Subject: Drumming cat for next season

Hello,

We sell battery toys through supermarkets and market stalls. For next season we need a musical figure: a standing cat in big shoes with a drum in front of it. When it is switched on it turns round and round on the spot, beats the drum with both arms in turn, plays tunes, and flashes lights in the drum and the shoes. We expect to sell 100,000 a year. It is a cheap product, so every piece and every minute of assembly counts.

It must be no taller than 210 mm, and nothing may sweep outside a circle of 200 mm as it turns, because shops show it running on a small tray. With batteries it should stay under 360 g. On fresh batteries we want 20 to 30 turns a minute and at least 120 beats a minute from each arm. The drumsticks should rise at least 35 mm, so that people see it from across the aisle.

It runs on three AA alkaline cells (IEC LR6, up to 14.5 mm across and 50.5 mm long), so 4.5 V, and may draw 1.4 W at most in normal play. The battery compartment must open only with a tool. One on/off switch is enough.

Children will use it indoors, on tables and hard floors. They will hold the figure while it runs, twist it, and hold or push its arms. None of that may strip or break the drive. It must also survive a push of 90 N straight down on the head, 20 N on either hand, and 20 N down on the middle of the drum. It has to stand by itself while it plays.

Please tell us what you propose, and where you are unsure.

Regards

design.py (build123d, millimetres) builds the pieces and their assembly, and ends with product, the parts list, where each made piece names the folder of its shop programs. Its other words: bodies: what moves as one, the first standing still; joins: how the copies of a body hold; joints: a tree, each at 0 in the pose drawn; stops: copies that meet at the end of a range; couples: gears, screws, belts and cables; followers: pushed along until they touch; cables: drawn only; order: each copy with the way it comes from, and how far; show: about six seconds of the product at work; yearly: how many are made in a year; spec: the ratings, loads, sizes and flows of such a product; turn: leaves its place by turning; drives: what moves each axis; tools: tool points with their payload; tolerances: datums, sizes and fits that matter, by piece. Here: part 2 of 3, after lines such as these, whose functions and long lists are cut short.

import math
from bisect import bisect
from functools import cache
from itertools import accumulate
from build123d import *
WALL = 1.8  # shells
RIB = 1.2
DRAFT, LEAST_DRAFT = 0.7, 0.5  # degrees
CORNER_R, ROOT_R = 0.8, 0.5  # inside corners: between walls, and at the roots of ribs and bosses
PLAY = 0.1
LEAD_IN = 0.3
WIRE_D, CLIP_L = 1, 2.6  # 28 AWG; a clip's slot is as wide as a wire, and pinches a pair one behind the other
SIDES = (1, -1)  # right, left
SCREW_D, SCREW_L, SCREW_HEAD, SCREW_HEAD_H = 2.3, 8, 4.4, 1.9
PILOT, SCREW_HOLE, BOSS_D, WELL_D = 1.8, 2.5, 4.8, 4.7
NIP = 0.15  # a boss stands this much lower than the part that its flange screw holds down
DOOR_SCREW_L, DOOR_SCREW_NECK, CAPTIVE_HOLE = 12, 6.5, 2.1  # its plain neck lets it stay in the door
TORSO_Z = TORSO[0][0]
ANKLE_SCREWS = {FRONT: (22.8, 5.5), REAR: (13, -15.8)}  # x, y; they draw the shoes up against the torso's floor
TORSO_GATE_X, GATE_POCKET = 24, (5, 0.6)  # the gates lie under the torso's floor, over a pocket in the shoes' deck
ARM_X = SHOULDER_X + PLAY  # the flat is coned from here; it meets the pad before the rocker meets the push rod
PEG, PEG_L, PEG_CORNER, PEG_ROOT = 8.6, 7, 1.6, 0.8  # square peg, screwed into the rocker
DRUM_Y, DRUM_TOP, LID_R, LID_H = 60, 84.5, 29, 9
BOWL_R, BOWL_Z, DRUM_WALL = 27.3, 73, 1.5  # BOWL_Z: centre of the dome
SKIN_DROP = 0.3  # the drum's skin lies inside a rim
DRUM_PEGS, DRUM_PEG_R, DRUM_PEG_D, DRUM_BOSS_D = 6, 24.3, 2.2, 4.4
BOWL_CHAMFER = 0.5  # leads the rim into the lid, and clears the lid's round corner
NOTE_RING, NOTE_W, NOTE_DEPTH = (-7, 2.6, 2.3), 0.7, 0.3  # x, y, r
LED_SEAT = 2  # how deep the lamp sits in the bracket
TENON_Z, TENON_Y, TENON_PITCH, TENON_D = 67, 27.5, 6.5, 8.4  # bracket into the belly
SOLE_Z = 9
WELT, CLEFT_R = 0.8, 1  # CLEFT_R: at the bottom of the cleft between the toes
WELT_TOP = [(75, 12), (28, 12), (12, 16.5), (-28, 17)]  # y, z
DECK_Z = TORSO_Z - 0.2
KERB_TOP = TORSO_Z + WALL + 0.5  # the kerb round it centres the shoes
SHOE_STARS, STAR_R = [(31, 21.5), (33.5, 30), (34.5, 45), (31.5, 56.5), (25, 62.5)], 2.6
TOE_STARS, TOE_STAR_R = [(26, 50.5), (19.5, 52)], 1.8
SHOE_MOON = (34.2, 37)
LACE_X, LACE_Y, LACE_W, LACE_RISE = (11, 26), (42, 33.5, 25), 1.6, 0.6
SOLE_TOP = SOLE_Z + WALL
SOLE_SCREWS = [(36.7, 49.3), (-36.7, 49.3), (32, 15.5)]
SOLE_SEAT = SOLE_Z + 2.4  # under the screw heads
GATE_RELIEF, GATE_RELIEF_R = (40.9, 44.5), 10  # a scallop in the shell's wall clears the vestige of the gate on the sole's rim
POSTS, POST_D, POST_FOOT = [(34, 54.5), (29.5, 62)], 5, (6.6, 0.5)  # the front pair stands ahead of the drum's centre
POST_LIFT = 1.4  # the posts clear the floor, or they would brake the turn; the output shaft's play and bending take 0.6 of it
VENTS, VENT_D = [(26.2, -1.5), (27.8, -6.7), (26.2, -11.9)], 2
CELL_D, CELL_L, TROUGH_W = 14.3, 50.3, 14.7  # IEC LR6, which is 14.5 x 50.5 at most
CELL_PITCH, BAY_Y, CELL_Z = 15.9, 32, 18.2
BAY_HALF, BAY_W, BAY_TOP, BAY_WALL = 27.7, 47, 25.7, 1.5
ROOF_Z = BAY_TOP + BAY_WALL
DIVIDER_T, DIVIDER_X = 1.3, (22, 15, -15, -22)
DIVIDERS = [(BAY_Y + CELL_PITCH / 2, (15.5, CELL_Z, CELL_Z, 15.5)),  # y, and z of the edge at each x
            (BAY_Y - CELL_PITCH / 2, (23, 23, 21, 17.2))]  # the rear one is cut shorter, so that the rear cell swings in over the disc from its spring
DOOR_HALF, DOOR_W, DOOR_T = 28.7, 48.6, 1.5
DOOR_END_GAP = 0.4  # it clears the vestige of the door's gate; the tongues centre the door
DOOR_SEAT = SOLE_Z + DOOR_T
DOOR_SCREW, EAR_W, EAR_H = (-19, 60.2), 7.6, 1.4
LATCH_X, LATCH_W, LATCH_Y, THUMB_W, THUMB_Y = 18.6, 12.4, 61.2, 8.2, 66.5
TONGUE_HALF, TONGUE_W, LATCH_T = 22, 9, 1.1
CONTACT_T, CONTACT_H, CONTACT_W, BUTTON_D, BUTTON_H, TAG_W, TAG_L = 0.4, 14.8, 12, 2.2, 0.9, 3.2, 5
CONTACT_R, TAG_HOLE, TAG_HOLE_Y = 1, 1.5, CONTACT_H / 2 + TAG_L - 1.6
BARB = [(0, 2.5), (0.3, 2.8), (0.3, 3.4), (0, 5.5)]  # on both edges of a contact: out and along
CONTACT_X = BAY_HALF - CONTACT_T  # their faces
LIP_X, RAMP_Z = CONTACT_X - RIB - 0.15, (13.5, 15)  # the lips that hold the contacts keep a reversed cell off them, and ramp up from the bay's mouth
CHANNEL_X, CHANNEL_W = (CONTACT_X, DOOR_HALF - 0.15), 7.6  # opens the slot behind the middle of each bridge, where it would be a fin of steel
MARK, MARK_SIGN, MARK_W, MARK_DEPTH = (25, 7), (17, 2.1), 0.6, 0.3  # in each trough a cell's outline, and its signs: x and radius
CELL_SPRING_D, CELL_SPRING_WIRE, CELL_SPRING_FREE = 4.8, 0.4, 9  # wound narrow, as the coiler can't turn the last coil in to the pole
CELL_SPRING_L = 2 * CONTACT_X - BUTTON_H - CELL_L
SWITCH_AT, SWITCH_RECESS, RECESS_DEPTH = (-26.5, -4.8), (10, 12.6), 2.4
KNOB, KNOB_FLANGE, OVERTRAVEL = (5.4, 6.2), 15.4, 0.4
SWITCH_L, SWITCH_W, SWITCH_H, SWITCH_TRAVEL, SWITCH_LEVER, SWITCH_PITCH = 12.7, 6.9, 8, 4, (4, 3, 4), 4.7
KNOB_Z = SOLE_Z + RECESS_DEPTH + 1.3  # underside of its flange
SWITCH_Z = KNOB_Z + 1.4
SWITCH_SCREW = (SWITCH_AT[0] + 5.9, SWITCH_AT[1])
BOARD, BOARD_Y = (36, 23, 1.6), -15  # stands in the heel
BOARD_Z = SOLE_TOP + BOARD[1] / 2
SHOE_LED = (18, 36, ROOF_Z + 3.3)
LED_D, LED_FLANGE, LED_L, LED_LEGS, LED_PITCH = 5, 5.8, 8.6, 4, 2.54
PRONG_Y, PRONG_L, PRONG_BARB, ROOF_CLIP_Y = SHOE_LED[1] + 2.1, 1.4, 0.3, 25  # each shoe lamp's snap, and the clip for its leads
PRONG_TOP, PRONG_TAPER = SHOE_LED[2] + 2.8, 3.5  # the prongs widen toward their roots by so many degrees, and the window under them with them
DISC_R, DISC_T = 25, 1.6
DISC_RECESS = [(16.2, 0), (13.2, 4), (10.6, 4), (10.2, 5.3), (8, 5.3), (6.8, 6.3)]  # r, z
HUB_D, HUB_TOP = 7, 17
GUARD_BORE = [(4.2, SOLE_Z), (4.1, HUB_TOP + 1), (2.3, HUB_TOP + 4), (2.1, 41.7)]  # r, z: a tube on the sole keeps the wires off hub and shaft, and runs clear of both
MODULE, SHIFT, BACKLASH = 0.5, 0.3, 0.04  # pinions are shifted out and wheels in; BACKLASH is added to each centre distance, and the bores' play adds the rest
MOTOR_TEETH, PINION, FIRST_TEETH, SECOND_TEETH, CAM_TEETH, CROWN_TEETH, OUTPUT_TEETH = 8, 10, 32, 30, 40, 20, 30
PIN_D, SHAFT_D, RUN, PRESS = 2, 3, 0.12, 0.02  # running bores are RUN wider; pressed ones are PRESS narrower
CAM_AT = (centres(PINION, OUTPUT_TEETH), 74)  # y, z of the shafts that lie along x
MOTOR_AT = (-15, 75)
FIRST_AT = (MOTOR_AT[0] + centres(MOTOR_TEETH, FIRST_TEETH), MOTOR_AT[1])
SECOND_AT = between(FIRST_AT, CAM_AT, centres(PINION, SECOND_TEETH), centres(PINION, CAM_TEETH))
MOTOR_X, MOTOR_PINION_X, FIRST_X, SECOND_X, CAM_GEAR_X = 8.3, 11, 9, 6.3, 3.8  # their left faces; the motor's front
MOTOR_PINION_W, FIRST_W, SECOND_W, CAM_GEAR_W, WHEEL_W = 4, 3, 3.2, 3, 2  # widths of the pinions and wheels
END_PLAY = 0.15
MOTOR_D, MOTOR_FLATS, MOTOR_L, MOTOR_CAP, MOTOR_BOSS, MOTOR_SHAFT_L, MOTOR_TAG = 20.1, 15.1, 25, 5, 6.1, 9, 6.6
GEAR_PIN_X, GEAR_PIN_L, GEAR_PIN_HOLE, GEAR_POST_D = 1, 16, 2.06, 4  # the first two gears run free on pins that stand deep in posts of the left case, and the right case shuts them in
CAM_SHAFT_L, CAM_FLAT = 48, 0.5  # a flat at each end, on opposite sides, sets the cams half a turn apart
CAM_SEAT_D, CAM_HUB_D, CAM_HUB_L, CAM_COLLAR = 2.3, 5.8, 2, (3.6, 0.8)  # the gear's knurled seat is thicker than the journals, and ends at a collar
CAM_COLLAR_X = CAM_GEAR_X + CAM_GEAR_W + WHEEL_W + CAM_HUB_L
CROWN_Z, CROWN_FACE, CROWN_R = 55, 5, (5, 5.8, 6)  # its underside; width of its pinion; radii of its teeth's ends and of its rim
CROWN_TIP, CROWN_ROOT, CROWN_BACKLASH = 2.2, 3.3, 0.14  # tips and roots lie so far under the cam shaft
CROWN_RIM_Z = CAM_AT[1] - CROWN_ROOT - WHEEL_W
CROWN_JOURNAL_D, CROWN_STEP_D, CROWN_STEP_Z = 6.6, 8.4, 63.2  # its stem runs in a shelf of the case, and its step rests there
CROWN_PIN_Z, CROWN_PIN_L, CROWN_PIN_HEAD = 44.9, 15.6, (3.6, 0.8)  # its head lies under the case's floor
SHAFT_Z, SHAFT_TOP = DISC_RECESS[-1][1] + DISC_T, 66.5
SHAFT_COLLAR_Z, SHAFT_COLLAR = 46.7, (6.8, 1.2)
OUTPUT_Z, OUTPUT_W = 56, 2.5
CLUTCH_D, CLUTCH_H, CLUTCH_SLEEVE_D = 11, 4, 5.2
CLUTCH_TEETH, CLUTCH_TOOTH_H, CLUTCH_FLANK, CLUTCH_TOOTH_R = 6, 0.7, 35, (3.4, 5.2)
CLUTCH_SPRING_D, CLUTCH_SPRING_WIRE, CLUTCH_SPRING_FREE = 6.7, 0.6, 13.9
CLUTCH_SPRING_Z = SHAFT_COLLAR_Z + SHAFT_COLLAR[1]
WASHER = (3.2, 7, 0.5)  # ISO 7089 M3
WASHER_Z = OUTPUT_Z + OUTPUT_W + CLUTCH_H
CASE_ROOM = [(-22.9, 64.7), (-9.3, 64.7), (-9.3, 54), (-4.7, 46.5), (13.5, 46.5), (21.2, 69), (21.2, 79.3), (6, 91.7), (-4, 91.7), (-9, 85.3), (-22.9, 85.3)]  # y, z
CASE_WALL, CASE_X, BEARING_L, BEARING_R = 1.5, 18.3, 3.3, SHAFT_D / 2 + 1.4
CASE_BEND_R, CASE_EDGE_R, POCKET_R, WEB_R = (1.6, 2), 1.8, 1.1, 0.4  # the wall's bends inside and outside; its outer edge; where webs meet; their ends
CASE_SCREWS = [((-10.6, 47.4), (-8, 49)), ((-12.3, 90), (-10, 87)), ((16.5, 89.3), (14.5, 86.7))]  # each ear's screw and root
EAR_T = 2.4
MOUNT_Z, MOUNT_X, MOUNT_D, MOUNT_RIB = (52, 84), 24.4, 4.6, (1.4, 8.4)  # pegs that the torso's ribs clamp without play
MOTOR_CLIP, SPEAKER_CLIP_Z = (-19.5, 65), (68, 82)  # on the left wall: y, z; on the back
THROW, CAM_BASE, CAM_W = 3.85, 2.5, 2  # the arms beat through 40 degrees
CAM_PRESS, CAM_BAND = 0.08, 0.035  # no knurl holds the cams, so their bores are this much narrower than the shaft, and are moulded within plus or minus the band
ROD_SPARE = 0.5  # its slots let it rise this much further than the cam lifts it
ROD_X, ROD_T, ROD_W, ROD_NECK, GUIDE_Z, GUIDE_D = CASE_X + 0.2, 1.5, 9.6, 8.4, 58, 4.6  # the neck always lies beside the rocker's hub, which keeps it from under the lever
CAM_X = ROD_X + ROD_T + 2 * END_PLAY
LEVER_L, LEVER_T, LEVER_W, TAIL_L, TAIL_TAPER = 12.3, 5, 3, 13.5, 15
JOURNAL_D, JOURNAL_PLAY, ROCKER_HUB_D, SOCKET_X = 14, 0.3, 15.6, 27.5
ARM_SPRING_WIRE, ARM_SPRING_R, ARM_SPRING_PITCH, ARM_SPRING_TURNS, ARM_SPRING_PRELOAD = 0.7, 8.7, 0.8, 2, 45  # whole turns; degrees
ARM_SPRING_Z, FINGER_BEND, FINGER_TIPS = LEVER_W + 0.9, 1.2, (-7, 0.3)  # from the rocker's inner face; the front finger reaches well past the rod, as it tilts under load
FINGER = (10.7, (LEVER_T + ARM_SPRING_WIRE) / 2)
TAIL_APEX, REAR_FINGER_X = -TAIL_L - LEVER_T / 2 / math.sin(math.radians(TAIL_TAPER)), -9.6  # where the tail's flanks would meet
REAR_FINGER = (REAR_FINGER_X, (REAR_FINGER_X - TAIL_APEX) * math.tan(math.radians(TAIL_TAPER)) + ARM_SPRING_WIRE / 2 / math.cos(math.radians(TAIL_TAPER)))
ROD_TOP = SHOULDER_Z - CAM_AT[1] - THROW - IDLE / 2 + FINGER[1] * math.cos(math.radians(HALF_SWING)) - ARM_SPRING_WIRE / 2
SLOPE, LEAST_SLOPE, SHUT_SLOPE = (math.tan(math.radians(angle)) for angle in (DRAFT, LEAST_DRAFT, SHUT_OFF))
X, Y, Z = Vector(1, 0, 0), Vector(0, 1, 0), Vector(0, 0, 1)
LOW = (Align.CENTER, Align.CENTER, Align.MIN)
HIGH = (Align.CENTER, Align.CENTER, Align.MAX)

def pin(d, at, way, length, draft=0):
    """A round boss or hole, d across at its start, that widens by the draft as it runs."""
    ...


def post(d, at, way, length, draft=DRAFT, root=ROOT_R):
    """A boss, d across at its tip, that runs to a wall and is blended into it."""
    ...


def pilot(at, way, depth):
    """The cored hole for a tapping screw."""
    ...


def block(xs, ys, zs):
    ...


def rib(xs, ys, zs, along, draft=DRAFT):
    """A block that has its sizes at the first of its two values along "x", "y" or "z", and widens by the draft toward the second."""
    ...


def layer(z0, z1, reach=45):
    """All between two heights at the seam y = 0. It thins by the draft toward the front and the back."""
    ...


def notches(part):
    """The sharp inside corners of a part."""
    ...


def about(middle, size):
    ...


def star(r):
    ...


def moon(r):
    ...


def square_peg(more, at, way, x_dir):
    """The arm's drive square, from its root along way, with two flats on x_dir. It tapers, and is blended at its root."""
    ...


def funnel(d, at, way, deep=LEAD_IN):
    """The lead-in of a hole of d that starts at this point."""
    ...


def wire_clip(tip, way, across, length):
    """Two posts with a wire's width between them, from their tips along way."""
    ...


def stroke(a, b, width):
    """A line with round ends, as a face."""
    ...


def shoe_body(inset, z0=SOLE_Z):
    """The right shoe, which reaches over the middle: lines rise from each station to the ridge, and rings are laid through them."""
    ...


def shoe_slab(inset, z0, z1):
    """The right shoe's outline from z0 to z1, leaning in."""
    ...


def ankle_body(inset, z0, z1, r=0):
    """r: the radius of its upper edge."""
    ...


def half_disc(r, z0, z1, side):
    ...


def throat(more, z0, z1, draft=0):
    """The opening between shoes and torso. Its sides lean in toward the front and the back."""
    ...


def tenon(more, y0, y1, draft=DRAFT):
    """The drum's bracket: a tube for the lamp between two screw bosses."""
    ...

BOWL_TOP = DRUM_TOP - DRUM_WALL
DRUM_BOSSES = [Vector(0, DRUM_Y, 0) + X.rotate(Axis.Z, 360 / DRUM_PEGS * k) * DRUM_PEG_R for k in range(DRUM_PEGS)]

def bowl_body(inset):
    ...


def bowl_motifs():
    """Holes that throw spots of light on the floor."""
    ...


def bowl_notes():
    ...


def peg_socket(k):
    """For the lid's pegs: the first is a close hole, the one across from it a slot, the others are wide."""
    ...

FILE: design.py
def make_drum_bowl():
    with BuildPart() as bowl:
        add(bowl_body(0))
        chamfer(bowl.faces().sort_by(Axis.Z)[-1].edges(), BOWL_CHAMFER)
        add(tenon(0, TENON_Y, DRUM_Y - 20))
        add(bowl_body(DRUM_WALL), mode=Mode.SUBTRACT)
        add([pin(DRUM_BOSS_D, at + Z * BOWL_TOP, -Z, 30, 0.5) & bowl_body(DRUM_WALL / 2) for at in DRUM_BOSSES])
        add([peg_socket(k) for k in range(DRUM_PEGS)], mode=Mode.SUBTRACT)
        add([pilot((s * TENON_PITCH, TENON_Y, TENON_Z), Y, 12) for s in SIDES], mode=Mode.SUBTRACT)
        add([pin(LED_D + 0.3, (0, TENON_Y, TENON_Z), Y, 12, -LEAST_DRAFT), pin(LED_FLANGE + 0.2, (0, TENON_Y, TENON_Z), Y, LED_SEAT + 1, -LEAST_DRAFT)], mode=Mode.SUBTRACT)
        add([Solid.extrude(note, Z * 14).cut(bowl_body(NOTE_DEPTH)) for note in bowl_notes().faces()], mode=Mode.SUBTRACT)
        extrude(bowl_motifs().moved(Pos(0, 0, BOWL_Z - BOWL_R - 1)), 14, mode=Mode.SUBTRACT)
    return bowl.part


def make_drum_lid():
    """Its origin is the middle of its top."""
    bore = BOWL_R + 0.5
    with BuildPart() as lid:
        with BuildSketch(Plane.XZ) as profile:
            Polygon((0, -SKIN_DROP), (LID_R - 1.6, -SKIN_DROP), (LID_R - 1.3, 0), (LID_R - 0.4, 0), (LID_R - 0.25, -LID_H / 2), (LID_R + 0.1, -LID_H / 2 - 0.5), (LID_R + 0.2, -LID_H),
                    (bore + 0.25, -LID_H), (bore + 0.1, -LID_H + 0.6), (bore, -DRUM_WALL), (0, -DRUM_WALL), align=None)
            fillet(profile.vertices().group_by(Axis.Y)[-1].sort_by(Axis.X)[-1], 0.6)
            fillet(profile.vertices().sort_by_distance((bore, -DRUM_WALL, 0))[0], DRUM_WALL / 2)
        revolve(axis=Axis.Z)
        with PolarLocations(DRUM_PEG_R, DRUM_PEGS):
            add(pin(DRUM_PEG_D, Z * -DRUM_WALL, -Z, 4.5, -LEAST_DRAFT))
        chamfer([e for e in lid.edges().filter_by(GeomType.CIRCLE) if e.radius < 2 and e.center().Z < -5], 0.3)
    return lid.part


# Shoes, sole and battery bay

def right_half(shape):
    return shape & block((0, 60), (-40, 90), (0, 60))


def both_shoes(half):
    return half.fuse(half.mirror(Plane.YZ))


def shoe_room(inset):
    return shoe_body(inset, SOLE_Z - 1).fuse(ankle_body(inset, 22, DECK_Z - inset, ROOT_R))


def laces():
    (x0, x1), rows = LACE_X, LACE_Y
    with BuildSketch(Plane.XY.offset(28)) as lines:
        add(stroke((x0, rows[0]), (x1, rows[0]), LACE_W))
        for a, b in zip(rows, rows[1:]):
            add([stroke((x0, a), (x1, b), LACE_W), stroke((x1, a), (x0, b), LACE_W)])
    return Solid.extrude(lines.sketch.face(), Z * 20)


def shoe_boss(x, y):
    side = math.copysign(1, x)
    body = shoe_body(WALL / 2) if x > 0 else shoe_body(WALL / 2).mirror(Plane.YZ)
    foot = SOLE_SEAT + WALL
    return pin(BOSS_D, (x, y, foot), Z, 30, DRAFT).fuse(rib((x + side * 1.5, x + side * 8), about(y, RIB), (foot, 40), "z", 0.5)) & body


ANKLE_PLACES = [(s * x, y) for x, y in ANKLE_SCREWS.values() for s in SIDES]


def make_shoe_shell():
    with BuildPart() as shoe:
        add(shoe_body(0))
        with BuildSketch(Plane.YZ.offset(-20), mode=Mode.PRIVATE) as heights:
            Polygon(*WELT_TOP, (WELT_TOP[-1][0], 0), (WELT_TOP[0][0], 0), align=None)
            fillet(heights.vertices().sort_by(Axis.X)[2:4], 20)
        add(shoe_slab(-WELT, SOLE_Z, 18) & Solid.extrude(heights.sketch.face(), X * 80))
        add(ankle_body(0, 25, DECK_Z))
        add(laces() & shoe_body(-LACE_RISE))
        add(shoe_room(WALL), mode=Mode.SUBTRACT)
        with BuildSketch(Plane.XY.offset(18)):
            with Locations(*SHOE_STARS):
                add(star(STAR_R))
            with Locations(*TOE_STARS):
                add(star(TOE_STAR_R))
            with Locations(SHOE_MOON):
                add(moon(STAR_R))
        extrude(amount=26, mode=Mode.SUBTRACT)
        split(bisect_by=Plane.YZ)
    with BuildPart() as shell:
        add(both_shoes(shoe.part))
        cleft = shell.edges().filter_by_position(Axis.X, *about(0, PLAY)).filter_by_position(Axis.Y, LACE_Y[-1], DRUM_Y)
        fillet(cleft.sort_by(Axis.Z)[-1], CLEFT_R)  # the outer of its two edges
        add([throat(0, DECK_Z, KERB_TOP - 0.8), throat(0, KERB_TOP - 0.8, KERB_TOP, 30)])  # kerb
        fillet(shell.faces().filter_by(Plane.XY).filter_by_position(Axis.Z, *about(DECK_Z, PLAY))[0].inner_wires()[0].edges(), ROOT_R)
        add([pin(BOSS_D, (x, y, DECK_Z), Z, 1).cut(layer(TORSO_Z + 0.02, 50)) for x, y in ANKLE_PLACES])  # lands for the torso's floor
        add(throat(-WALL, DECK_Z - 3, KERB_TOP + 1, DRAFT), mode=Mode.SUBTRACT)
        add(pin(GATE_POCKET[0], (TORSO_GATE_X, 0, DECK_Z), -Z, GATE_POCKET[1], -30), mode=Mode.SUBTRACT)
        add([pin(SCREW_HOLE, (x, y, DECK_Z - WALL), Z, WALL + 1) for x, y in ANKLE_PLACES], mode=Mode.SUBTRACT)
        add([rib(about(s * 9, RIB), about(BOARD_Y + BOARD[2] / 2, 4), (SOLE_TOP + BOARD[1] + PLAY, DECK_Z - 1), "z") for s in SIDES])  # hold the board down
        add(pin(2 * GATE_RELIEF_R, Vector(*GATE_RELIEF, SOLE_Z) - X * GATE_RELIEF_R, Z, WALL, -DRAFT), mode=Mode.SUBTRACT)
        add([shoe_boss(x, y) for x, y in SOLE_SCREWS])
        add([pilot((x, y, SOLE_SEAT + WALL), Z, 11.5) for x, y in SOLE_SCREWS], mode=Mode.SUBTRACT)
    return shell.part


CELL_Y = [BAY_Y + CELL_PITCH, BAY_Y, BAY_Y - CELL_PITCH]
CELL_SIDES = list(zip((1, -1, 1), CELL_Y))  # the side of each cell's minus end
CONTACTS = [(1, CELL_Y[0], CONTACT_W), (-1, CELL_Y[2], CONTACT_W),  # side, middle and width: the two terminals, then the two bridges
            (1, BAY_Y - CELL_PITCH / 2, CONTACT_W + CELL_PITCH), (-1, BAY_Y + CELL_PITCH / 2, CONTACT_W + CELL_PITCH)]
BAY_BACK, BAY_FRONT = about(BAY_Y, BAY_W)
DOOR_BACK, DOOR_FRONT = about(BAY_Y, DOOR_W)
TONGUE_Y, TONGUE_TOP, LATCH_LEDGE, LATCH_ROOF = BAY_BACK - 1.8, SOLE_TOP + 1.6, SOLE_Z + 3.2, 21


def sole_outline(z0, z1):
    return both_shoes(right_half(shoe_slab(WALL + 0.2, z0, z1)))


def tongue_slot():
    return block((-TONGUE_HALF, TONGUE_HALF), (TONGUE_Y, BAY_BACK + 1), (SOLE_Z - 1, TONGUE_TOP))


def latch_pocket():
    return rib(about(LATCH_X, LATCH_W), (BAY_FRONT - 1, LATCH_Y), (LATCH_ROOF, SOLE_Z - 1), "z", 0.5)


def latch_window():
    """It opens the pocket over the ledge, for the latch's barbs. Its edges lean back."""
    edge, high = LATCH_Y + (LATCH_ROOF - LATCH_LEDGE) * LEAST_SLOPE, LATCH_ROOF + BAY_WALL + 1 - LATCH_LEDGE
    with BuildPart() as window:
        with BuildSketch(Plane.YZ.offset(LATCH_X)):
            with Locations((edge, LATCH_LEDGE)):
                Polygon((0, 0), (1, 0), (1, high), (-high * SHUT_SLOPE, high), align=None)
        extrude(amount=LATCH_W / 2 + 2 * RIB, both=True)
    return window.part


def tag_slots():
    return [block((s * (CONTACT_X - 0.6), s * BAY_HALF), about(y, TAG_W + 0.6), (BAY_TOP - 1, ROOF_Z + 1)) for s, y, _ in CONTACTS[:2]]


def switch_recess(more):
    return rib(*(about(at, size + 2 * more) for at, size in zip(SWITCH_AT, SWITCH_RECESS)), (SOLE_Z, SOLE_Z + RECESS_DEPTH + more), "z", -15)


def guard_tube():
    (r0, _), (r1, z1), (r2, z2), (r3, z3) = GUARD_BORE
    top, t = z3 + 0.8, 1.4
    return turned([(0, SOLE_TOP), (r0 + t, SOLE_TOP), (r1 + t, z1 + 0.4), (r2 + t, z2 + 0.4), (r3 + t, top), (r3 + 0.7, top), (r3, z3), (0, z3)])


def guard_bore(more=0):
    return turned([(0, SOLE_Z), *((r + more, z) for r, z in GUARD_BORE), (0, GUARD_BORE[-1][1])])


def prong_slab(x, wide):
    """A lamp's prongs as seen from the side, down through the bay's roof."""
    root = PRONG_L / 2 + (PRONG_TOP - ROOF_Z) * math.tan(math.radians(PRONG_TAPER))
    right = [(root + 0.02, BAY_TOP - 1), (root, ROOF_Z), (PRONG_L / 2, PRONG_TOP)]
    with BuildPart() as slab:
        with BuildSketch(Plane.YZ.offset(x)):
            with Locations((PRONG_Y, 0)):
                Polygon(*right, *((-y, z) for y, z in reversed(right)), align=None)
        extrude(amount=wide / 2, both=True)
    return slab.part


def lamp_window(x):
    """Under a lamp's prongs, up to their barbs."""
    barb = SHOE_LED[2] + math.sqrt(PRONG_BARB * (LED_D - PRONG_BARB))
    return prong_slab(x, 2 * LED_D) & rib(about(x, LED_D), about(PRONG_Y, 2 * PRONG_L), (barb, BAY_TOP - 1), "z", 0.5)


def lamp_holder(x):
    """A fork behind the lamp's flange, two prongs that snap over it, and a saddle."""
    _, y, z = SHOE_LED
    mouth, top = LED_D / 2 - PRONG_BARB, PRONG_TOP
    with BuildPart() as holder:
        add([rib(about(x, LED_D + 2.2), ys, (high, ROOF_Z), "z", 0.5) for ys, high in ((about(y - 0.8, RIB), top), (about(y + 5.2, RIB), z - 1))])
        add(prong_slab(x, 2 * LED_D) & rib(about(x, LED_D + 2.2), about(PRONG_Y, 2 * PRONG_L), (top, ROOF_Z), "z", 0.5))
        add([pin(LED_D, (x, y + 1, z), Y, 6), block(about(x, 3.6), (y - 2, y), (z - 0.6, z + 3))], mode=Mode.SUBTRACT)
        with BuildSketch(Plane.XZ.offset(-PRONG_Y)):
            right = [(mouth, z), (mouth, top - 1.2), (mouth + 0.7, top)]
            Polygon(*((x + u, v) for u, v in right), *((x - u, v) for u, v in reversed(right)), align=None)
        extrude(amount=PRONG_L, both=True, mode=Mode.SUBTRACT)
    return holder.part


def cell_mark():
    """A cell's outline between its signs, with plus at -x."""
    (long, wide), (x, r) = MARK, MARK_SIGN
    with BuildSketch() as mark:
        Rectangle(long + MARK_W, wide + MARK_W)
        Rectangle(long - MARK_W, wide - MARK_W, mode=Mode.SUBTRACT)
        with Locations((-long / 2 - 0.7, 0)):
            Rectangle(1.4, 2.6)
        with Locations((x, 0), (-x, 0)):
            Circle(r + MARK_W / 2)
            Circle(r - MARK_W / 2, mode=Mode.SUBTRACT)
            Rectangle(r + 0.2, MARK_W)
        with Locations((-x, 0)):
            Rectangle(MARK_W, r + 0.2)
    return mark.sketch

def make_sole():
    sx, sy = SWITCH_AT
    floor, nest = SOLE_Z + RECESS_DEPTH, SWITCH_Z + SWITCH_H - NIP
    with BuildPart() as sole:
        add(sole_outline(SOLE_Z, SOLE_TOP))
        # the bay, seen from inside the shoes, and the shaft's guard
        with BuildPart() as bay:
            add(rib((-BAY_HALF - BAY_WALL, BAY_HALF + BAY_WALL), (BAY_BACK - BAY_WALL, BAY_FRONT + BAY_WALL), (ROOF_Z, SOLE_TOP), "z", 0.5))
            fillet(bay.edges().filter_by_position(Axis.Z, SOLE_TOP + 1, ROOF_Z + 1), BAY_WALL)
        fillet(sole.faces().filter_by(Plane.XY).sort_by(Axis.Z)[1].inner_wires()[0].edges(), CORNER_R)
        add(block((-TONGUE_HALF, TONGUE_HALF), (TONGUE_Y - 1, BAY_BACK), (SOLE_TOP, TONGUE_TOP)), mode=Mode.SUBTRACT)  # the door's tongues lie on a flat
        add(guard_tube())
        fillet(sole.edges(Select.LAST).filter_by(GeomType.CIRCLE).sort_by(Axis.Z)[0], CORNER_R)
        add([pin(POST_D, (s * x, y, SOLE_Z), -Z, SOLE_Z - POST_LIFT, -1) for x, y in POSTS for s in SIDES])
        fillet(sole.edges().group_by(Axis.Z)[0], 1)
        add([pin(POST_FOOT[0], (s * x, y, SOLE_Z), -Z, POST_FOOT[1], -30) for x, y in POSTS for s in SIDES])
        add([pin(WELL_D + 2 * RIB, (x, y, SOLE_TOP), Z, SOLE_SEAT + WALL - SOLE_TOP) & sole_outline(SOLE_Z + 1, 16) for x, y in SOLE_SCREWS])
        add([rib((s * BAY_HALF, s * (CHANNEL_X[1] + BAY_WALL)), about(y, CHANNEL_W + 2 * BAY_WALL), (ROOF_Z, SOLE_TOP), "z", 0.5) for s, y, _ in CONTACTS[2:]])  # behind the channels
        # over the door's latch and screw
        add(rib(about(LATCH_X, LATCH_W + 2 * RIB), (BAY_FRONT, LATCH_Y), (LATCH_ROOF + BAY_WALL, SOLE_TOP), "z", 0.5))
        add(block(about(LATCH_X, LATCH_W + 2 * RIB), (LATCH_Y - 1, THUMB_Y + RIB), (SOLE_TOP, LATCH_LEDGE)))
        with BuildSketch(Plane.XY.offset(SOLE_TOP)):
            add(stroke((DOOR_SCREW[0], BAY_FRONT), DOOR_SCREW, EAR_W + 2 * RIB))
        extrude(amount=EAR_H)
        add(post(BOSS_D, (*DOOR_SCREW, SOLE_Z + DOOR_SCREW_L + 1), -Z, DOOR_SCREW_L + 1 - WALL - EAR_H))
        add(rib(about(DOOR_SCREW[0], 2 * RIB), (BAY_FRONT + 1, DOOR_SCREW[1] - 1.5), (SOLE_Z + DOOR_SCREW_L, SOLE_TOP), "z", 0.5))  # ties the boss to the bay
        # the switch's nest, the board's slots, the lamps' holders and the clips for their leads
        add(block(about(sx, SWITCH_RECESS[0] + 2 * RIB), about(sy, KNOB_FLANGE + SWITCH_TRAVEL + 1), (SOLE_TOP, KNOB_Z - 0.05)) & sole_outline(SOLE_Z + 1, 16))
        add(rib(about(sx, SWITCH_W + 2.6), about(sy, SWITCH_L + 2.6), (nest, SOLE_TOP), "z", 0.5))
        add(pin(BOSS_D, (*SWITCH_SCREW, nest), -Z, nest - SOLE_TOP, DRAFT))
        for s in SIDES:
            add(rib((s * (BOARD[0] / 2 - 1.3), s * (BOARD[0] / 2 + 1.4)), (BOARD_Y - 1.3, BOARD_Y + BOARD[2] + 1.3), (BOARD_Z, SOLE_TOP), "z", 0.5))
            add([lamp_holder(s * SHOE_LED[0]), *wire_clip((s * SHOE_LED[0], ROOF_CLIP_Y, ROOF_Z + CLIP_L), -Z, X, CLIP_L)])
        add(rib(about(0, BOARD[0] + 0.1), (BOARD_Y - 0.05, BOARD_Y + BOARD[2] + 0.05), (SOLE_TOP, BOARD_Z + 1), "z", 0.5), mode=Mode.SUBTRACT)
        add(rib(about(sx, SWITCH_W + 0.1), about(sy, SWITCH_L + 0.1), (SWITCH_Z, nest + 1), "z", 0.5), mode=Mode.SUBTRACT)
        add(rib(about(sx, KNOB[0] + 0.3), about(sy, KNOB_FLANGE + SWITCH_TRAVEL + 1), (KNOB_Z - 0.05, nest + 1), "z", 0.5), mode=Mode.SUBTRACT)
        # from below: door recess, cell troughs, contact slots, latch pocket, switch recess
        with BuildSketch(Plane.XY.offset(SOLE_Z)):
            with Locations((0, BAY_Y)):
                RectangleRounded(2 * DOOR_HALF, DOOR_W, 1)
            add(stroke((DOOR_SCREW[0], BAY_Y), DOOR_SCREW, EAR_W))
            with Locations((LATCH_X, THUMB_Y - 5)):
                RectangleRounded(THUMB_W, 10, 1.5)
        extrude(amount=DOOR_T, mode=Mode.SUBTRACT)
        sides = [CELL_Y[2] - TROUGH_W / 2, *sorted(edge for y, _ in DIVIDERS for edge in about(y, DIVIDER_T)), CELL_Y[0] + TROUGH_W / 2]
        with BuildPart(mode=Mode.SUBTRACT) as troughs:
            add([rib((-LIP_X, LIP_X), ys, (BAY_TOP, SOLE_Z), "z", 0.5) for ys in zip(sides[::2], sides[1::2])])
            fillet(troughs.edges().filter_by_position(Axis.Z, SOLE_Z + 1, BAY_TOP + 1), ROOT_R)
        with BuildSketch(Plane.XZ.offset(-BAY_Y), mode=Mode.PRIVATE) as ramps:
            right = [(CONTACT_X + 0.1, SOLE_Z), (CONTACT_X + 0.1, RAMP_Z[0]), (CONTACT_X - 0.8, RAMP_Z[0]), (LIP_X, RAMP_Z[1])]
            Polygon(*right, *((-x, z) for x, z in reversed(right)), align=None)
        mouth = extrude(ramps.sketch, BAY_W, both=True, mode=Mode.PRIVATE)
        add(mouth & rib((-30, 30), (sides[0], sides[-1]), (BAY_TOP, SOLE_Z), "z", 0.5), mode=Mode.SUBTRACT)
        for y, edge in DIVIDERS:  # cut down for a finger
            with BuildSketch(Plane.XZ.offset(-y)):
                Polygon((LIP_X + 0.2, SOLE_Z), (LIP_X, edge[0]), *zip(DIVIDER_X, edge), (-LIP_X, edge[-1]), (-LIP_X - 0.2, SOLE_Z), align=None)
            extrude(amount=1, both=True, mode=Mode.SUBTRACT)
        add([rib((-BAY_HALF + 0.2, BAY_HALF - 0.2), about(y, CONTACT_W - 3), (BAY_TOP, SOLE_Z), "z", 0.5) for y in CELL_Y], mode=Mode.SUBTRACT)
        add([rib((s * (CONTACT_X - 0.05), s * BAY_HALF), about(y, wide + 0.1), (BAY_TOP, SOLE_Z), "z", 0.5) for s, y, wide in CONTACTS], mode=Mode.SUBTRACT)
        add([rib([s * x for x in CHANNEL_X], about(y, CHANNEL_W), (BAY_TOP, DOOR_SEAT), "z", 0.5) for s, y, _ in CONTACTS[2:]], mode=Mode.SUBTRACT)
        add([tongue_slot(), latch_pocket(), *tag_slots()], mode=Mode.SUBTRACT)
        add(latch_window(), mode=Mode.SUBTRACT)
        add([lamp_window(s * SHOE_LED[0]) & block((-30, 30), (0, 60), (0, SHOE_LED[2])) for s in SIDES], mode=Mode.SUBTRACT)
        with BuildSketch(Plane.XY.offset(BAY_TOP)):
            with Locations(*(Pos(0, y) * Rot(0, 0, 90 - 90 * s) for s, y in CELL_SIDES)):
                add(cell_mark())
        extrude(amount=MARK_DEPTH, mode=Mode.SUBTRACT)
        add(switch_recess(0), mode=Mode.SUBTRACT)
        add(block(about(sx, KNOB[0] + 0.3), about(sy, KNOB[1] + SWITCH_TRAVEL + 2 * OVERTRAVEL), (floor - 1, KNOB_Z)), mode=Mode.SUBTRACT)
        # holes
        add([cut for x, y in SOLE_SCREWS for cut in (pin(WELL_D, (x, y, SOLE_SEAT), -Z, SOLE_SEAT - SOLE_Z), pin(SCREW_HOLE, (x, y, SOLE_SEAT), Z, WALL))], mode=Mode.SUBTRACT)
        add([pin(2.4, (s * x, y, SOLE_TOP), -Z, SOLE_TOP - 2.2, -1) for x, y in POSTS for s in SIDES], mode=Mode.SUBTRACT)
        add([pin(VENT_D, (x, y, SOLE_Z), Z, WALL) for x, y in VENTS], mode=Mode.SUBTRACT)
        add([pin(SCREW_HOLE + 0.1, (*DOOR_SCREW, DOOR_SEAT), Z, DOOR_SCREW_NECK - DOOR_T, -LEAST_DRAFT), pilot((*DOOR_SCREW, SOLE_Z + DOOR_SCREW_NECK), Z, SCREW_L),
             pilot((*SWITCH_SCREW, nest), -Z, 10.5)], mode=Mode.SUBTRACT)
        add(guard_bore(), mode=Mode.SUBTRACT)
    return sole.part


def hairpin(inset):
    """The outline of the door's latch spring. It leans more inside, where the core shuts off."""
    y0, y1, top = DOOR_FRONT - 0.2 - LATCH_T + inset, LATCH_Y - 0.3 - inset, LATCH_ROOF - 1.5 - inset
    lean = 0.3 + inset / 3
    with BuildPart() as spring:
        with BuildSketch(Plane.YZ.offset(LATCH_X)) as outline:
            Polygon((y0, SOLE_Z), (y1, SOLE_Z), (y1 - lean, top), (y0 + lean, top), align=None)
            fillet(outline.vertices().group_by(Axis.Y)[-1], 2.5 - 1.3 * inset)
        extrude(amount=LATCH_W / 2 - 0.3, both=True)
    return spring.part


def make_battery_door():
    y1 = LATCH_Y - 0.3
    with BuildPart() as door:
        with BuildSketch(Plane.XY.offset(SOLE_Z)):
            with Locations((0, BAY_Y)):
                RectangleRounded(2 * (DOOR_HALF - DOOR_END_GAP), DOOR_W - 0.4, 1)
            add(stroke((DOOR_SCREW[0], BAY_Y), DOOR_SCREW, EAR_W - 0.4))
            with Locations(DOOR_SCREW):
                Circle(CAPTIVE_HOLE / 2, mode=Mode.SUBTRACT)
        extrude(amount=DOOR_T)
        for s in SIDES:  # tongues that hook over the sole
            xs = (s * (TONGUE_HALF - 0.2), s * (TONGUE_HALF - TONGUE_W))
            add([block(xs, (DOOR_BACK + 0.2, DOOR_BACK + 1.6), (DOOR_SEAT, TONGUE_TOP - 0.3)), block(xs, (TONGUE_Y - 1.2, DOOR_BACK + 1), (SOLE_TOP + PLAY, TONGUE_TOP - 0.3))])
        add(hairpin(0).cut(hairpin(LATCH_T)))
        add(block(about(LATCH_X, THUMB_W - 0.8), (y1 - 0.5, y1 + 2.6), (SOLE_Z, SOLE_Z + 1.2)))
        for s in SIDES:
            with BuildSketch(Plane.YZ.offset(LATCH_X + s * (LATCH_W / 2 - 0.3))):
                Polygon((y1 - 0.6, LATCH_LEDGE + PLAY), (LATCH_Y + 0.7, LATCH_LEDGE + PLAY), (LATCH_Y + 0.7, LATCH_LEDGE + 0.6), (y1 - 0.6, LATCH_LEDGE + 3.6), align=None)
            extrude(amount=2, dir=(-s, 0, 0))
    return door.part


def make_switch_knob():
    """Its origin is under the middle of its flange."""
    with BuildPart() as knob:
        Box(KNOB[0], KNOB_FLANGE, 1.2, align=LOW)
        add(rib(about(0, KNOB[0] - 0.1), about(0, KNOB[1] - 0.1), (SOLE_Z - KNOB_Z, 0), "z"))
        with Locations((0, 0, 1.2)):
            Box(SWITCH_LEVER[1] + PLAY, SWITCH_LEVER[0] + PLAY, SWITCH_LEVER[2] - 0.1, align=HIGH, mode=Mode.SUBTRACT)
    return knob.part


def make_disc():
    (r0, _), (r1, z1), *_, (_, top) = DISC_RECESS
    with BuildPart() as disc:
        with BuildSketch(Plane.XZ) as profile:
            Polygon((0, top), *DISC_RECESS[::-1], (DISC_R, 0), (DISC_R - 0.1, DISC_T), (r0 + 0.9, DISC_T), (r1 + 0.9, z1 + DISC_T), (r1 - 1.4, z1 + DISC_T), (r1 - 2, top + 0.6),
                    (r1 - 4.6, top + 0.6), (r1 - 5.6, SHAFT_Z), (HUB_D / 2 + 0.1, SHAFT_Z), (HUB_D / 2, HUB_TOP), (SHAFT_D / 2 + 0.3, HUB_TOP),
                    ((SHAFT_D - PRESS) / 2, HUB_TOP - 0.6), ((SHAFT_D - PRESS) / 2, SHAFT_Z), (0, SHAFT_Z), align=None)
            fillet([v for v in profile.vertices() if v.X > DISC_R - 1 and v.Y > 1], 0.8)
            corners = [*DISC_RECESS[1::2], (r0 + 0.9, DISC_T), (r1 - 1.4, z1 + DISC_T), (r1 - 4.6, top + 0.6), (HUB_D / 2 + 0.1, SHAFT_Z)]
            fillet([profile.vertices().sort_by_distance(corner)[0] for corner in corners], CORNER_R)  # the inside corners of its steps and hub
        revolve(axis=Axis.Z)
    return disc.part


def contact(width, buttons):
    """A plate whose back lies on z = 0, with its buttons embossed."""
    flare = 2 * BUTTON_H
    with BuildPart() as plate:
        with BuildSketch():
            RectangleRounded(width, CONTACT_H, CONTACT_R)
            for s in SIDES:
                Polygon(*[(s * (width / 2 + out), y) for out, y in BARB][::s], align=None)
        extrude(amount=CONTACT_T)
        for z, mode in ((CONTACT_T, Mode.ADD), (0, Mode.SUBTRACT)):
            with Locations(*((x, 0, z) for x in buttons)):
                Cone((BUTTON_D + flare) / 2, BUTTON_D / 2, BUTTON_H, align=LOW, mode=mode)
    return plate.part


def make_bridge_contact():
    return contact(CONTACT_W + CELL_PITCH, about(0, CELL_PITCH))


def make_terminal_contact():
    with BuildPart() as terminal:
        add(contact(CONTACT_W, [0]))
        with BuildSketch():  # solder tag
            with Locations((0, CONTACT_H / 2 + TAG_L / 2 - 1)):
                RectangleRounded(TAG_W, TAG_L + 2, CONTACT_R)
            with Locations((0, TAG_HOLE_Y)):
                Circle(TAG_HOLE / 2, mode=Mode.SUBTRACT)
        extrude(amount=CONTACT_T)
        fillet([e for e in terminal.edges().filter_by(Axis.Z) if abs(e.center().Y - CONTACT_H / 2) < 0.01 and abs(e.center().X) < TAG_W], CONTACT_T)
    return terminal.part


def coil(d, wire, length):
    with BuildPart() as spring:
        Cylinder(d / 2, length, align=LOW)
        Cylinder(d / 2 - wire, length, align=LOW, mode=Mode.SUBTRACT)
    return spring.part


def make_cell_spring():
    return coil(CELL_SPRING_D, CELL_SPRING_WIRE, CELL_SPRING_L)


def make_clutch_spring():
    return coil(CLUTCH_SPRING_D, CLUTCH_SPRING_WIRE, OUTPUT_Z - CLUTCH_SPRING_Z)


# Gearbox and linkage. Wheels are built along z, with a tooth on +x

def teeth(count):
    """The outline of an involute gear of 20 degrees."""
    shift, pressure = SHIFT if count <= PINION else -SHIFT, math.radians(20)
    pitch = MODULE * count / 2
    base, root, tip = pitch * math.cos(pressure), pitch - MODULE * (1.25 - shift), pitch + MODULE * (1 + shift)

    def flank(r, way, k):
        roll = math.acos(min(base / r, 1))
        half = (math.pi / 2 + 2 * shift * math.tan(pressure)) / count + math.tan(pressure) - pressure - math.tan(roll) + roll
        return r * X.rotate(Axis.Z, math.degrees(way * half) + 360 * k / count)

    start, edges = max(base, root), []
    for k in range(count):
        for way in (-1, 1):
            edges.append(Edge.make_three_point_arc(*(flank(r, way, k) for r in (start, (start + tip) / 2, tip))))
            if start > root:
                edges.append(Edge.make_line(flank(root, way, k), flank(start, way, k)))
        edges += [Edge.make_line(flank(tip, -1, k), flank(tip, 1, k)), Edge.make_line(flank(root, 1, k), flank(root, -1, k + 1))]
    return Face(Wire(edges))


def bore(d, z0, z1):
    """A hole with a lead-in at its start."""
    way = Z if z1 > z0 else -Z
    return pin(d, Z * z0, way, abs(z1 - z0)).fuse(funnel(d, Z * z0, way))


def make_motor_pinion():
    with BuildPart() as pinion:
        extrude(teeth(MOTOR_TEETH), MOTOR_PINION_W, dir=Z)
        add(bore(PIN_D - PRESS, 0, MOTOR_PINION_W), mode=Mode.SUBTRACT)
    return pinion.part


def compound_gear(pinion_w, count):
    with BuildPart() as gear:
        extrude(teeth(PINION), pinion_w, dir=Z)
        extrude(teeth(count).moved(Pos(0, 0, pinion_w)), WHEEL_W, dir=Z)
        add(bore(PIN_D + RUN, 0, pinion_w + WHEEL_W), mode=Mode.SUBTRACT)
    return gear.part


def make_first_gear():
    return compound_gear(FIRST_W, FIRST_TEETH)


def make_second_gear():
    return compound_gear(SECOND_W, SECOND_TEETH)


def make_cam_gear():
    top = CAM_COLLAR_X - CAM_GEAR_X
    with BuildPart() as gear:
        add(compound_gear(CAM_GEAR_W, CAM_TEETH))
        add(pin(CAM_HUB_D, Z * top, -Z, CAM_HUB_L, DRAFT))
        add(bore(CAM_SEAT_D - PRESS, top, CAM_GEAR_W), mode=Mode.SUBTRACT)
    return gear.part


def crown_tooth(r):
    """A crown tooth's section at radius r: that of the rack which meshes with the pinion there."""
    pressure, rolling = math.radians(20), r * PINION / CROWN_TEETH
    flank = math.acos(MODULE * PINION / 2 * math.cos(pressure) / rolling)
    taken = (math.pi / 2 + 2 * SHIFT * math.tan(pressure)) / PINION + math.tan(pressure) - pressure - math.tan(flank) + flank
    half = rolling * (math.pi / PINION - taken) - CROWN_BACKLASH / 2
    corners = [(half + (under - rolling) * math.tan(flank), CAM_AT[1] - CROWN_Z - under) for under in (CROWN_ROOT, CROWN_TIP)]
    return Wire.make_polygon([*((r, y, z) for y, z in corners), *((r, -y, z) for y, z in reversed(corners))])


def make_crown_gear():
    (r0, r1, rim), journal, step = CROWN_R, CROWN_JOURNAL_D / 2, CROWN_STEP_D / 2
    root, under, shelf, seat = (z - CROWN_Z for z in (CAM_AT[1] - CROWN_ROOT, CROWN_RIM_Z, CROWN_STEP_Z, CROWN_PIN_Z + CROWN_PIN_L))
    with BuildPart() as crown:
        extrude(teeth(PINION), CROWN_FACE, dir=Z)
        with BuildSketch(Plane.XZ):
            Polygon((0, CROWN_FACE), (journal, CROWN_FACE), (journal, shelf), (step, shelf), (step + 0.1, under), (rim, under), (rim, root), (r0 - 0.1, root), (r0 - 0.4, root - 0.6),
                    (step - 1.5, root - 0.6), (step - 1.65, shelf + 1.5), (journal - 1.45, shelf + 1), (journal - 1.5, seat + 1.2), (0, seat + 1.2), align=None)
        revolve(axis=Axis.Z)
        with PolarLocations(0, CROWN_TEETH):
            add(Solid.make_loft([crown_tooth(r) for r in (r0, (r0 + r1) / 2, r1)]))
        add(bore(PIN_D - PRESS, 0, seat), mode=Mode.SUBTRACT)  # the pin is pressed home against its floor
    return crown.part


def clutch_teeth(more):
    """Radial ridges that hang from z = 0."""
    low, (r0, r1) = CLUTCH_TOOTH_H + more, CLUTCH_TOOTH_R
    top = 0.25 + low / math.tan(math.radians(CLUTCH_FLANK))
    ridge = Solid.extrude(Face(Wire.make_polygon([(r0 - more, y, z) for y, z in ((-top, 0), (top, 0), (0.25, -low), (-0.25, -low))])), X * (r1 - r0 + 2 * more))
    return [ridge.rotate(Axis.Z, 360 / CLUTCH_TEETH * k) for k in range(CLUTCH_TEETH)]


def make_output_gear():  # it runs on the clutch hub's sleeve
    with BuildPart() as gear:
        extrude(teeth(OUTPUT_TEETH), OUTPUT_W, dir=Z)
        add([ridge.moved(Pos(0, 0, OUTPUT_W)) for ridge in clutch_teeth(0.04)], mode=Mode.SUBTRACT)
        add(bore(CLUTCH_SLEEVE_D + RUN, OUTPUT_W, 0), mode=Mode.SUBTRACT)
    return gear.part


def make_clutch_hub():
    seat, foot = OUTPUT_W + LEAD_IN, CLUTCH_SPRING_Z - OUTPUT_Z - OUTPUT_W
    with BuildPart() as hub:
        Cylinder(CLUTCH_D / 2, 1.8, align=LOW)
        Cylinder(WASHER[1] / 2, CLUTCH_H, align=LOW)
        add(clutch_teeth(0))
        Cylinder(CLUTCH_SLEEVE_D / 2, seat, align=HIGH)
        add(pin(CLUTCH_SLEEVE_D, Z * -seat, -Z, -foot - seat, -LEAST_DRAFT))
        add([pin(SHAFT_D + 1.5 * PLAY, (0, 0, 0), -Z, -foot, LEAST_DRAFT), pin(SHAFT_D - PRESS, (0, 0, 0), Z, CLUTCH_H)], mode=Mode.SUBTRACT)
    return hub.part


def flatted(d):
    """The section of the cam shaft's ends, with the flat at +x."""
    with BuildSketch() as section:
        Circle(d / 2)
        with Locations((d / 2 - CAM_FLAT, 0)):
            Rectangle(d, d, align=(Align.MIN, Align.CENTER), mode=Mode.SUBTRACT)
    return section.sketch


def make_cam():
    seat = CAM_SHAFT_L / 2 - CAM_X
    with BuildPart() as cam:
        with Locations((THROW, 0)):
            Cylinder(CAM_BASE + THROW, CAM_W, align=LOW)
        Cylinder(CAM_BASE - 0.3, seat + 1, align=LOW)
        extrude(flatted(PIN_D - CAM_PRESS), seat, mode=Mode.SUBTRACT)  # the shaft's end meets its floor, which sets the end play
        chamfer(cam.faces().sort_by(Axis.Z)[0].inner_wires()[0].edges(), LEAD_IN)
    return cam.part


def make_push_rod():
    """Its origin is at the cam shaft when it is down; y is up."""
    guide, lift = GUIDE_Z - CAM_AT[1], 2 * THROW + ROD_SPARE
    with BuildPart() as rod:
        with BuildSketch():
            add(stroke((0, guide - lift + 0.2), (0, CAM_BASE + 2), ROD_W))
            RectangleRounded(ROD_NECK, ROD_TOP, 0.8, align=(Align.CENTER, Align.MIN))  # its top lifts the spring's finger
            add([stroke((0, y - lift), (0, y), GUIDE_D + 0.2) for y in (0, guide)], mode=Mode.SUBTRACT)
        extrude(amount=ROD_T)
        with BuildSketch(Plane.XY.offset(ROD_T)):
            with Locations((0, CAM_BASE)):  # the foot that rides on the cam
                Rectangle(ROD_W - 0.6, 1.6, align=(Align.CENTER, Align.MIN))
        extrude(amount=LEVER_W)
    return rod.part


def make_rocker():
    """Its lever lies on +x, and z points out through the shoulder."""
    hub, end = SOCKET_X - END_PLAY - CAM_X, ARM_X - CAM_X
    half = -TAIL_APEX * math.tan(math.radians(TAIL_TAPER))
    with BuildPart() as rocker:
        with BuildSketch() as outline:
            Polygon((TAIL_APEX, 0), (0, -half), (0, half), align=None)
            fillet(outline.vertices().sort_by(Axis.X)[0], LEVER_T / 2)
            add(stroke((0, 0), (LEVER_L, 0), LEVER_T))
        extrude(amount=LEVER_W)
        add(pin(ROCKER_HUB_D, (0, 0, 0), Z, hub, -DRAFT))
        add(pin(JOURNAL_D, Z * hub, Z, end - hub, -0.5))
        add(pin(ROCKER_HUB_D - 5, (0, 0, 0), Z, end - PEG_L - WALL, -DRAFT), mode=Mode.SUBTRACT)  # for the screw's head
        add(square_peg(PLAY, Z * end, -Z, X), mode=Mode.SUBTRACT)
        add(pin(SCREW_HOLE, (0, 0, 0), Z, end), mode=Mode.SUBTRACT)
    return rocker.part


def arm_spring_path():
    """The right spring's wire on its rocker, from the front finger to the rear one: finger and leg, coil, leg and finger."""
    (front, lead), (rear, trail) = ((math.atan2(y, x), math.acos(ARM_SPRING_R / math.hypot(x, y))) for x, y in (FINGER, REAR_FINGER))
    start = front - lead
    wrap = (start - rear - trail) % math.tau + math.tau * ARM_SPRING_TURNS
    coil = Edge.make_helix(ARM_SPRING_PITCH, ARM_SPRING_PITCH * wrap / math.tau, ARM_SPRING_R, Z * ARM_SPRING_Z, lefthand=True).rotate(Axis.Z, math.degrees(start))
    a, b = coil @ 0 - (coil % 0) * ARM_SPRING_R * math.tan(lead), coil @ 1 + (coil % 1) * ARM_SPRING_R * math.tan(trail)
    ends = [(a.X, a.Y, FINGER_TIPS[0]), a, coil @ 0], [coil @ 1, b, (b.X, b.Y, FINGER_TIPS[1])]
    return [[Vector(p) for p in end] for end in ends], coil, math.degrees(wrap)


def make_right_arm_spring():
    ends, coil, _ = arm_spring_path()
    with BuildPart() as spring:
        with BuildLine() as path:
            FilletPolyline(*ends[0], radius=FINGER_BEND)
            add(coil)
            FilletPolyline(*ends[1], radius=FINGER_BEND)
        with BuildSketch(Plane(origin=ends[0][0])):
            Circle(ARM_SPRING_WIRE / 2)
        sweep(path=path.wire())
    return spring.part


def make_left_arm_spring():
    with BuildPart() as spring:
        add(make_right_arm_spring().mirror(Plane.XZ))
    return spring.part


def case_body(more, side, length):
    """The gear case's room, grown by more, from the split to one side."""
    rings = []
    for x in (0, length):
        with BuildSketch(Plane.YZ.offset(side * x)) as outline:
            Polygon(*CASE_ROOM, align=None)
            offset(amount=more - x * SLOPE, kind=Kind.INTERSECTION)
            fillet(outline.vertices(), CASE_BEND_R[0] if more < 1 else CASE_BEND_R[1])
        rings.append(outline.sketch.wires()[0])
    return Solid.make_loft(rings, ruled=True)


def web(ys, zs):
    """The section of a shelf or rib in the gear case."""
    with BuildSketch() as outline:
        with Locations((sum(ys) / 2, sum(zs) / 2)):
            RectangleRounded(abs(ys[1] - ys[0]), abs(zs[1] - zs[0]), WEB_R)
    return outline.sketch


def case_pockets(side, webs):
    """The rooms between a case half's wall, its two shelves and these webs, with all corners rounded."""
    with BuildSketch(Plane.YZ) as room:
        Polygon(*CASE_ROOM, align=None)
        fillet(room.vertices(), CASE_BEND_R[0])
        add(web((CASE_ROOM[1][0] - 0.3, BEARING_R), (WASHER_Z + WASHER[2], WASHER_Z + WASHER[2] + BEARING_L - 0.5)), mode=Mode.SUBTRACT)  # carries the figure
        add(web((CAM_AT[0] - CROWN_JOURNAL_D / 2 - CASE_WALL, 22), (CROWN_STEP_Z - 1.7, CROWN_STEP_Z - 0.03)), mode=Mode.SUBTRACT)  # carries the crown
        for outline in webs:
            add(outline, mode=Mode.SUBTRACT)
    with BuildPart() as pockets:
        for outline in room.sketch.wires():
            rounded = outline.offset_2d(-POCKET_R, Kind.INTERSECTION).offset_2d(POCKET_R)
            extrude(Face(rounded), CASE_X - CASE_WALL, dir=X * side, taper=LEAST_DRAFT)
        fillet(pockets.edges().group_by(Axis((0, 0, 0), X * side))[-1], CORNER_R)
    return pockets.part


def case_half(side, webs):
    way = X * side
    at = lambda x, place: Vector(side * x, *place)
    upright = lambda d, y, z, length: Pos(0, y) * Rot(0, 0, -90) * half_disc(d / 2, z, z + length, side)  # this half of what stands on the split
    with BuildPart() as case:
        add(case_body(CASE_WALL, side, CASE_X))
        fillet(case.faces().sort_by(Axis((0, 0, 0), way))[-1].edges(), CASE_EDGE_R)
        for screw, root in CASE_SCREWS:
            for x in (0, EAR_T if side > 0 else SCREW_L - 1):
                with BuildSketch(Plane.YZ.offset(side * x)):
                    add(stroke(screw, root, (BOSS_D + 0.6 if side > 0 else BOSS_D) - 2 * x * SLOPE))
            loft(ruled=True)
        add(upright(2 * BEARING_R, 0, CASE_ROOM[3][1] - BEARING_L, BEARING_L))  # the output shaft's lower bearing
        add([pin(MOUNT_D + 1.4, at(CASE_X, (0, z)), way, MOUNT_X - PLAY - CASE_X, -DRAFT) for z in MOUNT_Z])
        fillet(notches(case.part), ROOT_R)
        add(case_pockets(side, webs), mode=Mode.SUBTRACT)
        add(upright(SHAFT_D + RUN, 0, 40, SHAFT_TOP - 39), mode=Mode.SUBTRACT)
        add([upright(d + RUN, CAM_AT[0], z, 3) for d, z in ((PIN_D, CROWN_PIN_Z), (CROWN_JOURNAL_D, CROWN_STEP_Z - 2.5))], mode=Mode.SUBTRACT)
        # the cam shaft's bearing, which is long in the left half, and the bosses that guide the push rod
        guide, mouth = (CAM_AT[0], GUIDE_Z), 14 if side > 0 else 9
        add(post(PIN_D + 2.6, at(mouth, CAM_AT), way, CASE_X - CASE_WALL - mouth, LEAST_DRAFT))
        add(pin(BOSS_D, at(CASE_X - 1, guide), -way, 3))
        add([pin(GUIDE_D, at(CASE_X, place), way, CAM_X - END_PLAY - CASE_X) for place in (CAM_AT, guide)])
        for z in MOUNT_Z:
            add(pin(MOUNT_D, at(MOUNT_X - PLAY, (0, z)), way, 2))
            add(pin(2.6, at(MOUNT_X + 2, (0, z)), -way, MOUNT_X + 2 - CASE_X - 0.3, -DRAFT), mode=Mode.SUBTRACT)
        add([pin(PIN_D + RUN, at(mouth, CAM_AT), way, 12), funnel(PIN_D + RUN, at(mouth, CAM_AT), way, 1), pilot(at(CAM_X - END_PLAY, guide), -way, 12)], mode=Mode.SUBTRACT)
    return case.part


def make_left_case():
    y, z = MOTOR_AT
    back, flat, shelf = CASE_ROOM[0][0] - CASE_WALL, y + MOTOR_FLATS / 2 + 0.2, WASHER_Z + 2
    posts = [(FIRST_X - END_PLAY, FIRST_AT), (SECOND_X - END_PLAY, SECOND_AT)]
    webs = [web((flat, flat + RIB), (shelf, z + 7)),  # against the motor's flat
            web(about(SECOND_AT[0] - 0.6, CASE_WALL), (shelf, CASE_ROOM[7][1] + 1)),  # ties the shelf that carries the figure to the roof
            stroke(FIRST_AT, SECOND_AT, RIB),  # ties the posts together
            *(Face(Wire.make_circle(GEAR_POST_D / 2 + x * LEAST_SLOPE, Plane(origin=place))) for x, place in posts)]
    with BuildPart() as case:
        add(case_half(-1, webs))
        for x, place in posts:
            add(pin(GEAR_POST_D, (x, *place), -X, x, LEAST_DRAFT))
            add([pin(GEAR_PIN_HOLE, (x, *place), -X, x - GEAR_PIN_X), funnel(GEAR_PIN_HOLE, (x, *place), -X)], mode=Mode.SUBTRACT)
        add(wire_clip((-CASE_X - CLIP_L, *MOTOR_CLIP), X, Y, CLIP_L + 1))
        for level in SPEAKER_CLIP_Z:  # fingers that hold the speaker's lead against the back
            add(rib((-RIB - CLIP_L, 0), (back - WIRE_D - RIB, back - WIRE_D), about(level, 2.4), "x", 0.5))
            add(rib((-RIB, 0), (back - WIRE_D - 0.5, back + 0.5), about(level, 2), "x", 0.5))
        add([pin(BOSS_D - 1, (0, *screw), X, 0.8) for screw, _ in CASE_SCREWS])  # spigots
        add([pilot((1, *screw), -X, SCREW_L + 1) for screw, _ in CASE_SCREWS], mode=Mode.SUBTRACT)
        with BuildSketch(Plane.YZ.offset(-CASE_X)):  # the motor's rear bearing and its tags
            with Locations(MOTOR_AT):
                Circle(MOTOR_BOSS / 2 + 0.05)
                with GridLocations(0, 2 * MOTOR_TAG, 1, 2):
                    RectangleRounded(4, 2.4, 0.6)
        extrude(amount=CASE_WALL, mode=Mode.SUBTRACT)
    return case.part

def make_right_case():
    y, z = MOTOR_AT
    wall, front, nose = CASE_X - CASE_WALL, MOTOR_X + END_PLAY, MOTOR_BOSS / 2 + 0.04
    with BuildPart() as case:
        add(case_half(1, []))
        with BuildSketch(Plane.YZ.offset(front)):  # three stops centre the motor's front bearing, and keep the pinion in mesh
            add(web((CASE_ROOM[0][0] - 0.6, y - nose), about(z, RIB)))
            add([web(about(y, RIB), (z + up * nose, z + up * (MOTOR_D / 2 + 0.8))) for up in (1, -1)])
        extrude(amount=wall - front, taper=-LEAST_DRAFT)
        fillet([e for e in notches(case.part) if e.center().X > front - PLAY and e.center().Y < y + RIB], ROOT_R)
        add([funnel(2 * nose, (front, y, z), X, 0.7), pin(PIN_D + 1, (wall - 1, y, z), X, 3)], mode=Mode.SUBTRACT)
        mouth, finger = FIRST_X + FIRST_W + WHEEL_W + END_PLAY, SECOND_X + SECOND_W + WHEEL_W + END_PLAY
        add([post(PIN_D + 2.4, (mouth, *place), X, wall - mouth, LEAST_DRAFT) for place in (FIRST_AT, SECOND_AT)])
        add(rib((finger, wall), about(SECOND_AT[0], RIB), (SECOND_AT[1] + 1.9, SECOND_AT[1] + 4.4), "x", 0.5))  # keeps the second gear in its place
        for place in (FIRST_AT, SECOND_AT):
            add([pin(GEAR_PIN_HOLE, (mouth, *place), X, GEAR_PIN_X + GEAR_PIN_L + PLAY - mouth), funnel(GEAR_PIN_HOLE, (mouth, *place), X, 0.7)], mode=Mode.SUBTRACT)
        add([cut for screw, _ in CASE_SCREWS for cut in (pin(BOSS_D - 0.9, (0, *screw), X, 0.9), pin(SCREW_HOLE, (0, *screw), X, EAR_T))], mode=Mode.SUBTRACT)
    return case.part


def shaft_profile(d, z0, z1, collar=()):
    """(r, z) from the axis round to the axis; collar: its underside, diameter and thickness."""
    r, ring = d / 2, []
    if collar:
        z, wide, thick = collar
        ring = [(r, z), (wide / 2, z), (wide / 2, z + thick), (r, z + thick)]
    foot = [(0, z0), *ring[1:]] if collar and collar[0] == z0 else [(0, z0), (r - 0.2, z0), (r, z0 + 0.3), *ring]
    return [*foot, (r, z1 - 0.3), (r - 0.2, z1), (0, z1)]


OUTPUT_SHAFT = shaft_profile(SHAFT_D, 0, SHAFT_TOP - SHAFT_Z, (SHAFT_COLLAR_Z - SHAFT_Z, *SHAFT_COLLAR))
CAM_SEAT = (CAM_COLLAR_X - CAM_HUB_L - WHEEL_W + 0.5, CAM_COLLAR_X)
CAM_SHAFT = shaft_profile(PIN_D, -CAM_SHAFT_L / 2, CAM_SHAFT_L / 2, (CAM_COLLAR_X, *CAM_COLLAR))
CAM_SHAFT[3:4] = [(PIN_D / 2, CAM_SEAT[0] - 0.4), *((CAM_SEAT_D / 2, z) for z in CAM_SEAT)]
CAM_FLATS = [(s, s * (CAM_X - END_PLAY), s * CAM_SHAFT_L / 2) for s in SIDES]  # the side of each flat, from and to
GEAR_PIN = shaft_profile(PIN_D, 0, GEAR_PIN_L)
CROWN_PIN = shaft_profile(PIN_D, -CROWN_PIN_HEAD[1], CROWN_PIN_L, (-CROWN_PIN_HEAD[1], *CROWN_PIN_HEAD))


def turned(profile):
    with BuildPart() as piece:
        with BuildSketch(Plane.XZ):
            Polygon(*profile, align=None)
        revolve(axis=Axis.Z)
    return piece.part


def make_output_shaft():  # hardened and tempered; knurled under the disc and the clutch hub
    return turned(OUTPUT_SHAFT)


def make_cam_shaft():  # knurled under the gear
    with BuildPart() as shaft:
        add(turned(CAM_SHAFT))
        add([block((s * (PIN_D / 2 - CAM_FLAT), s * PIN_D), about(0, PIN_D), (z0, z1)) for s, z0, z1 in CAM_FLATS], mode=Mode.SUBTRACT)
    return shaft.part


def make_gear_pin():
    return turned(GEAR_PIN)


def make_crown_pin():  # knurled under the gear
    return turned(CROWN_PIN)


# Sound board, in its own coordinates. Leads that stay in the sole are soldered into pairs of holes.
# Those from torso and head end in JST ZH plugs, each with its own number of ways; the first two ways are used
WIRE_PITCH, WIRE_HOLE = 3.6, 0.6
WIRE_PADS = {"supply": (12, -9.5), "left shoe": (-6.8, -9.5), "right shoe": (-13, -9.5)}
SOCKETS, SOCKET_Y = {"motor": (13.5, 4), "speaker": (5.4, 3), "drum": (-8.5, 2)}, 9.2  # x, ways
WAY_PITCH, WAY_HOLE, SOCKET_W, SOCKET_H, SOCKET_OFFSET, MATED_H = 1.5, 0.7, 3.5, 4.5, -0.45, 5.6
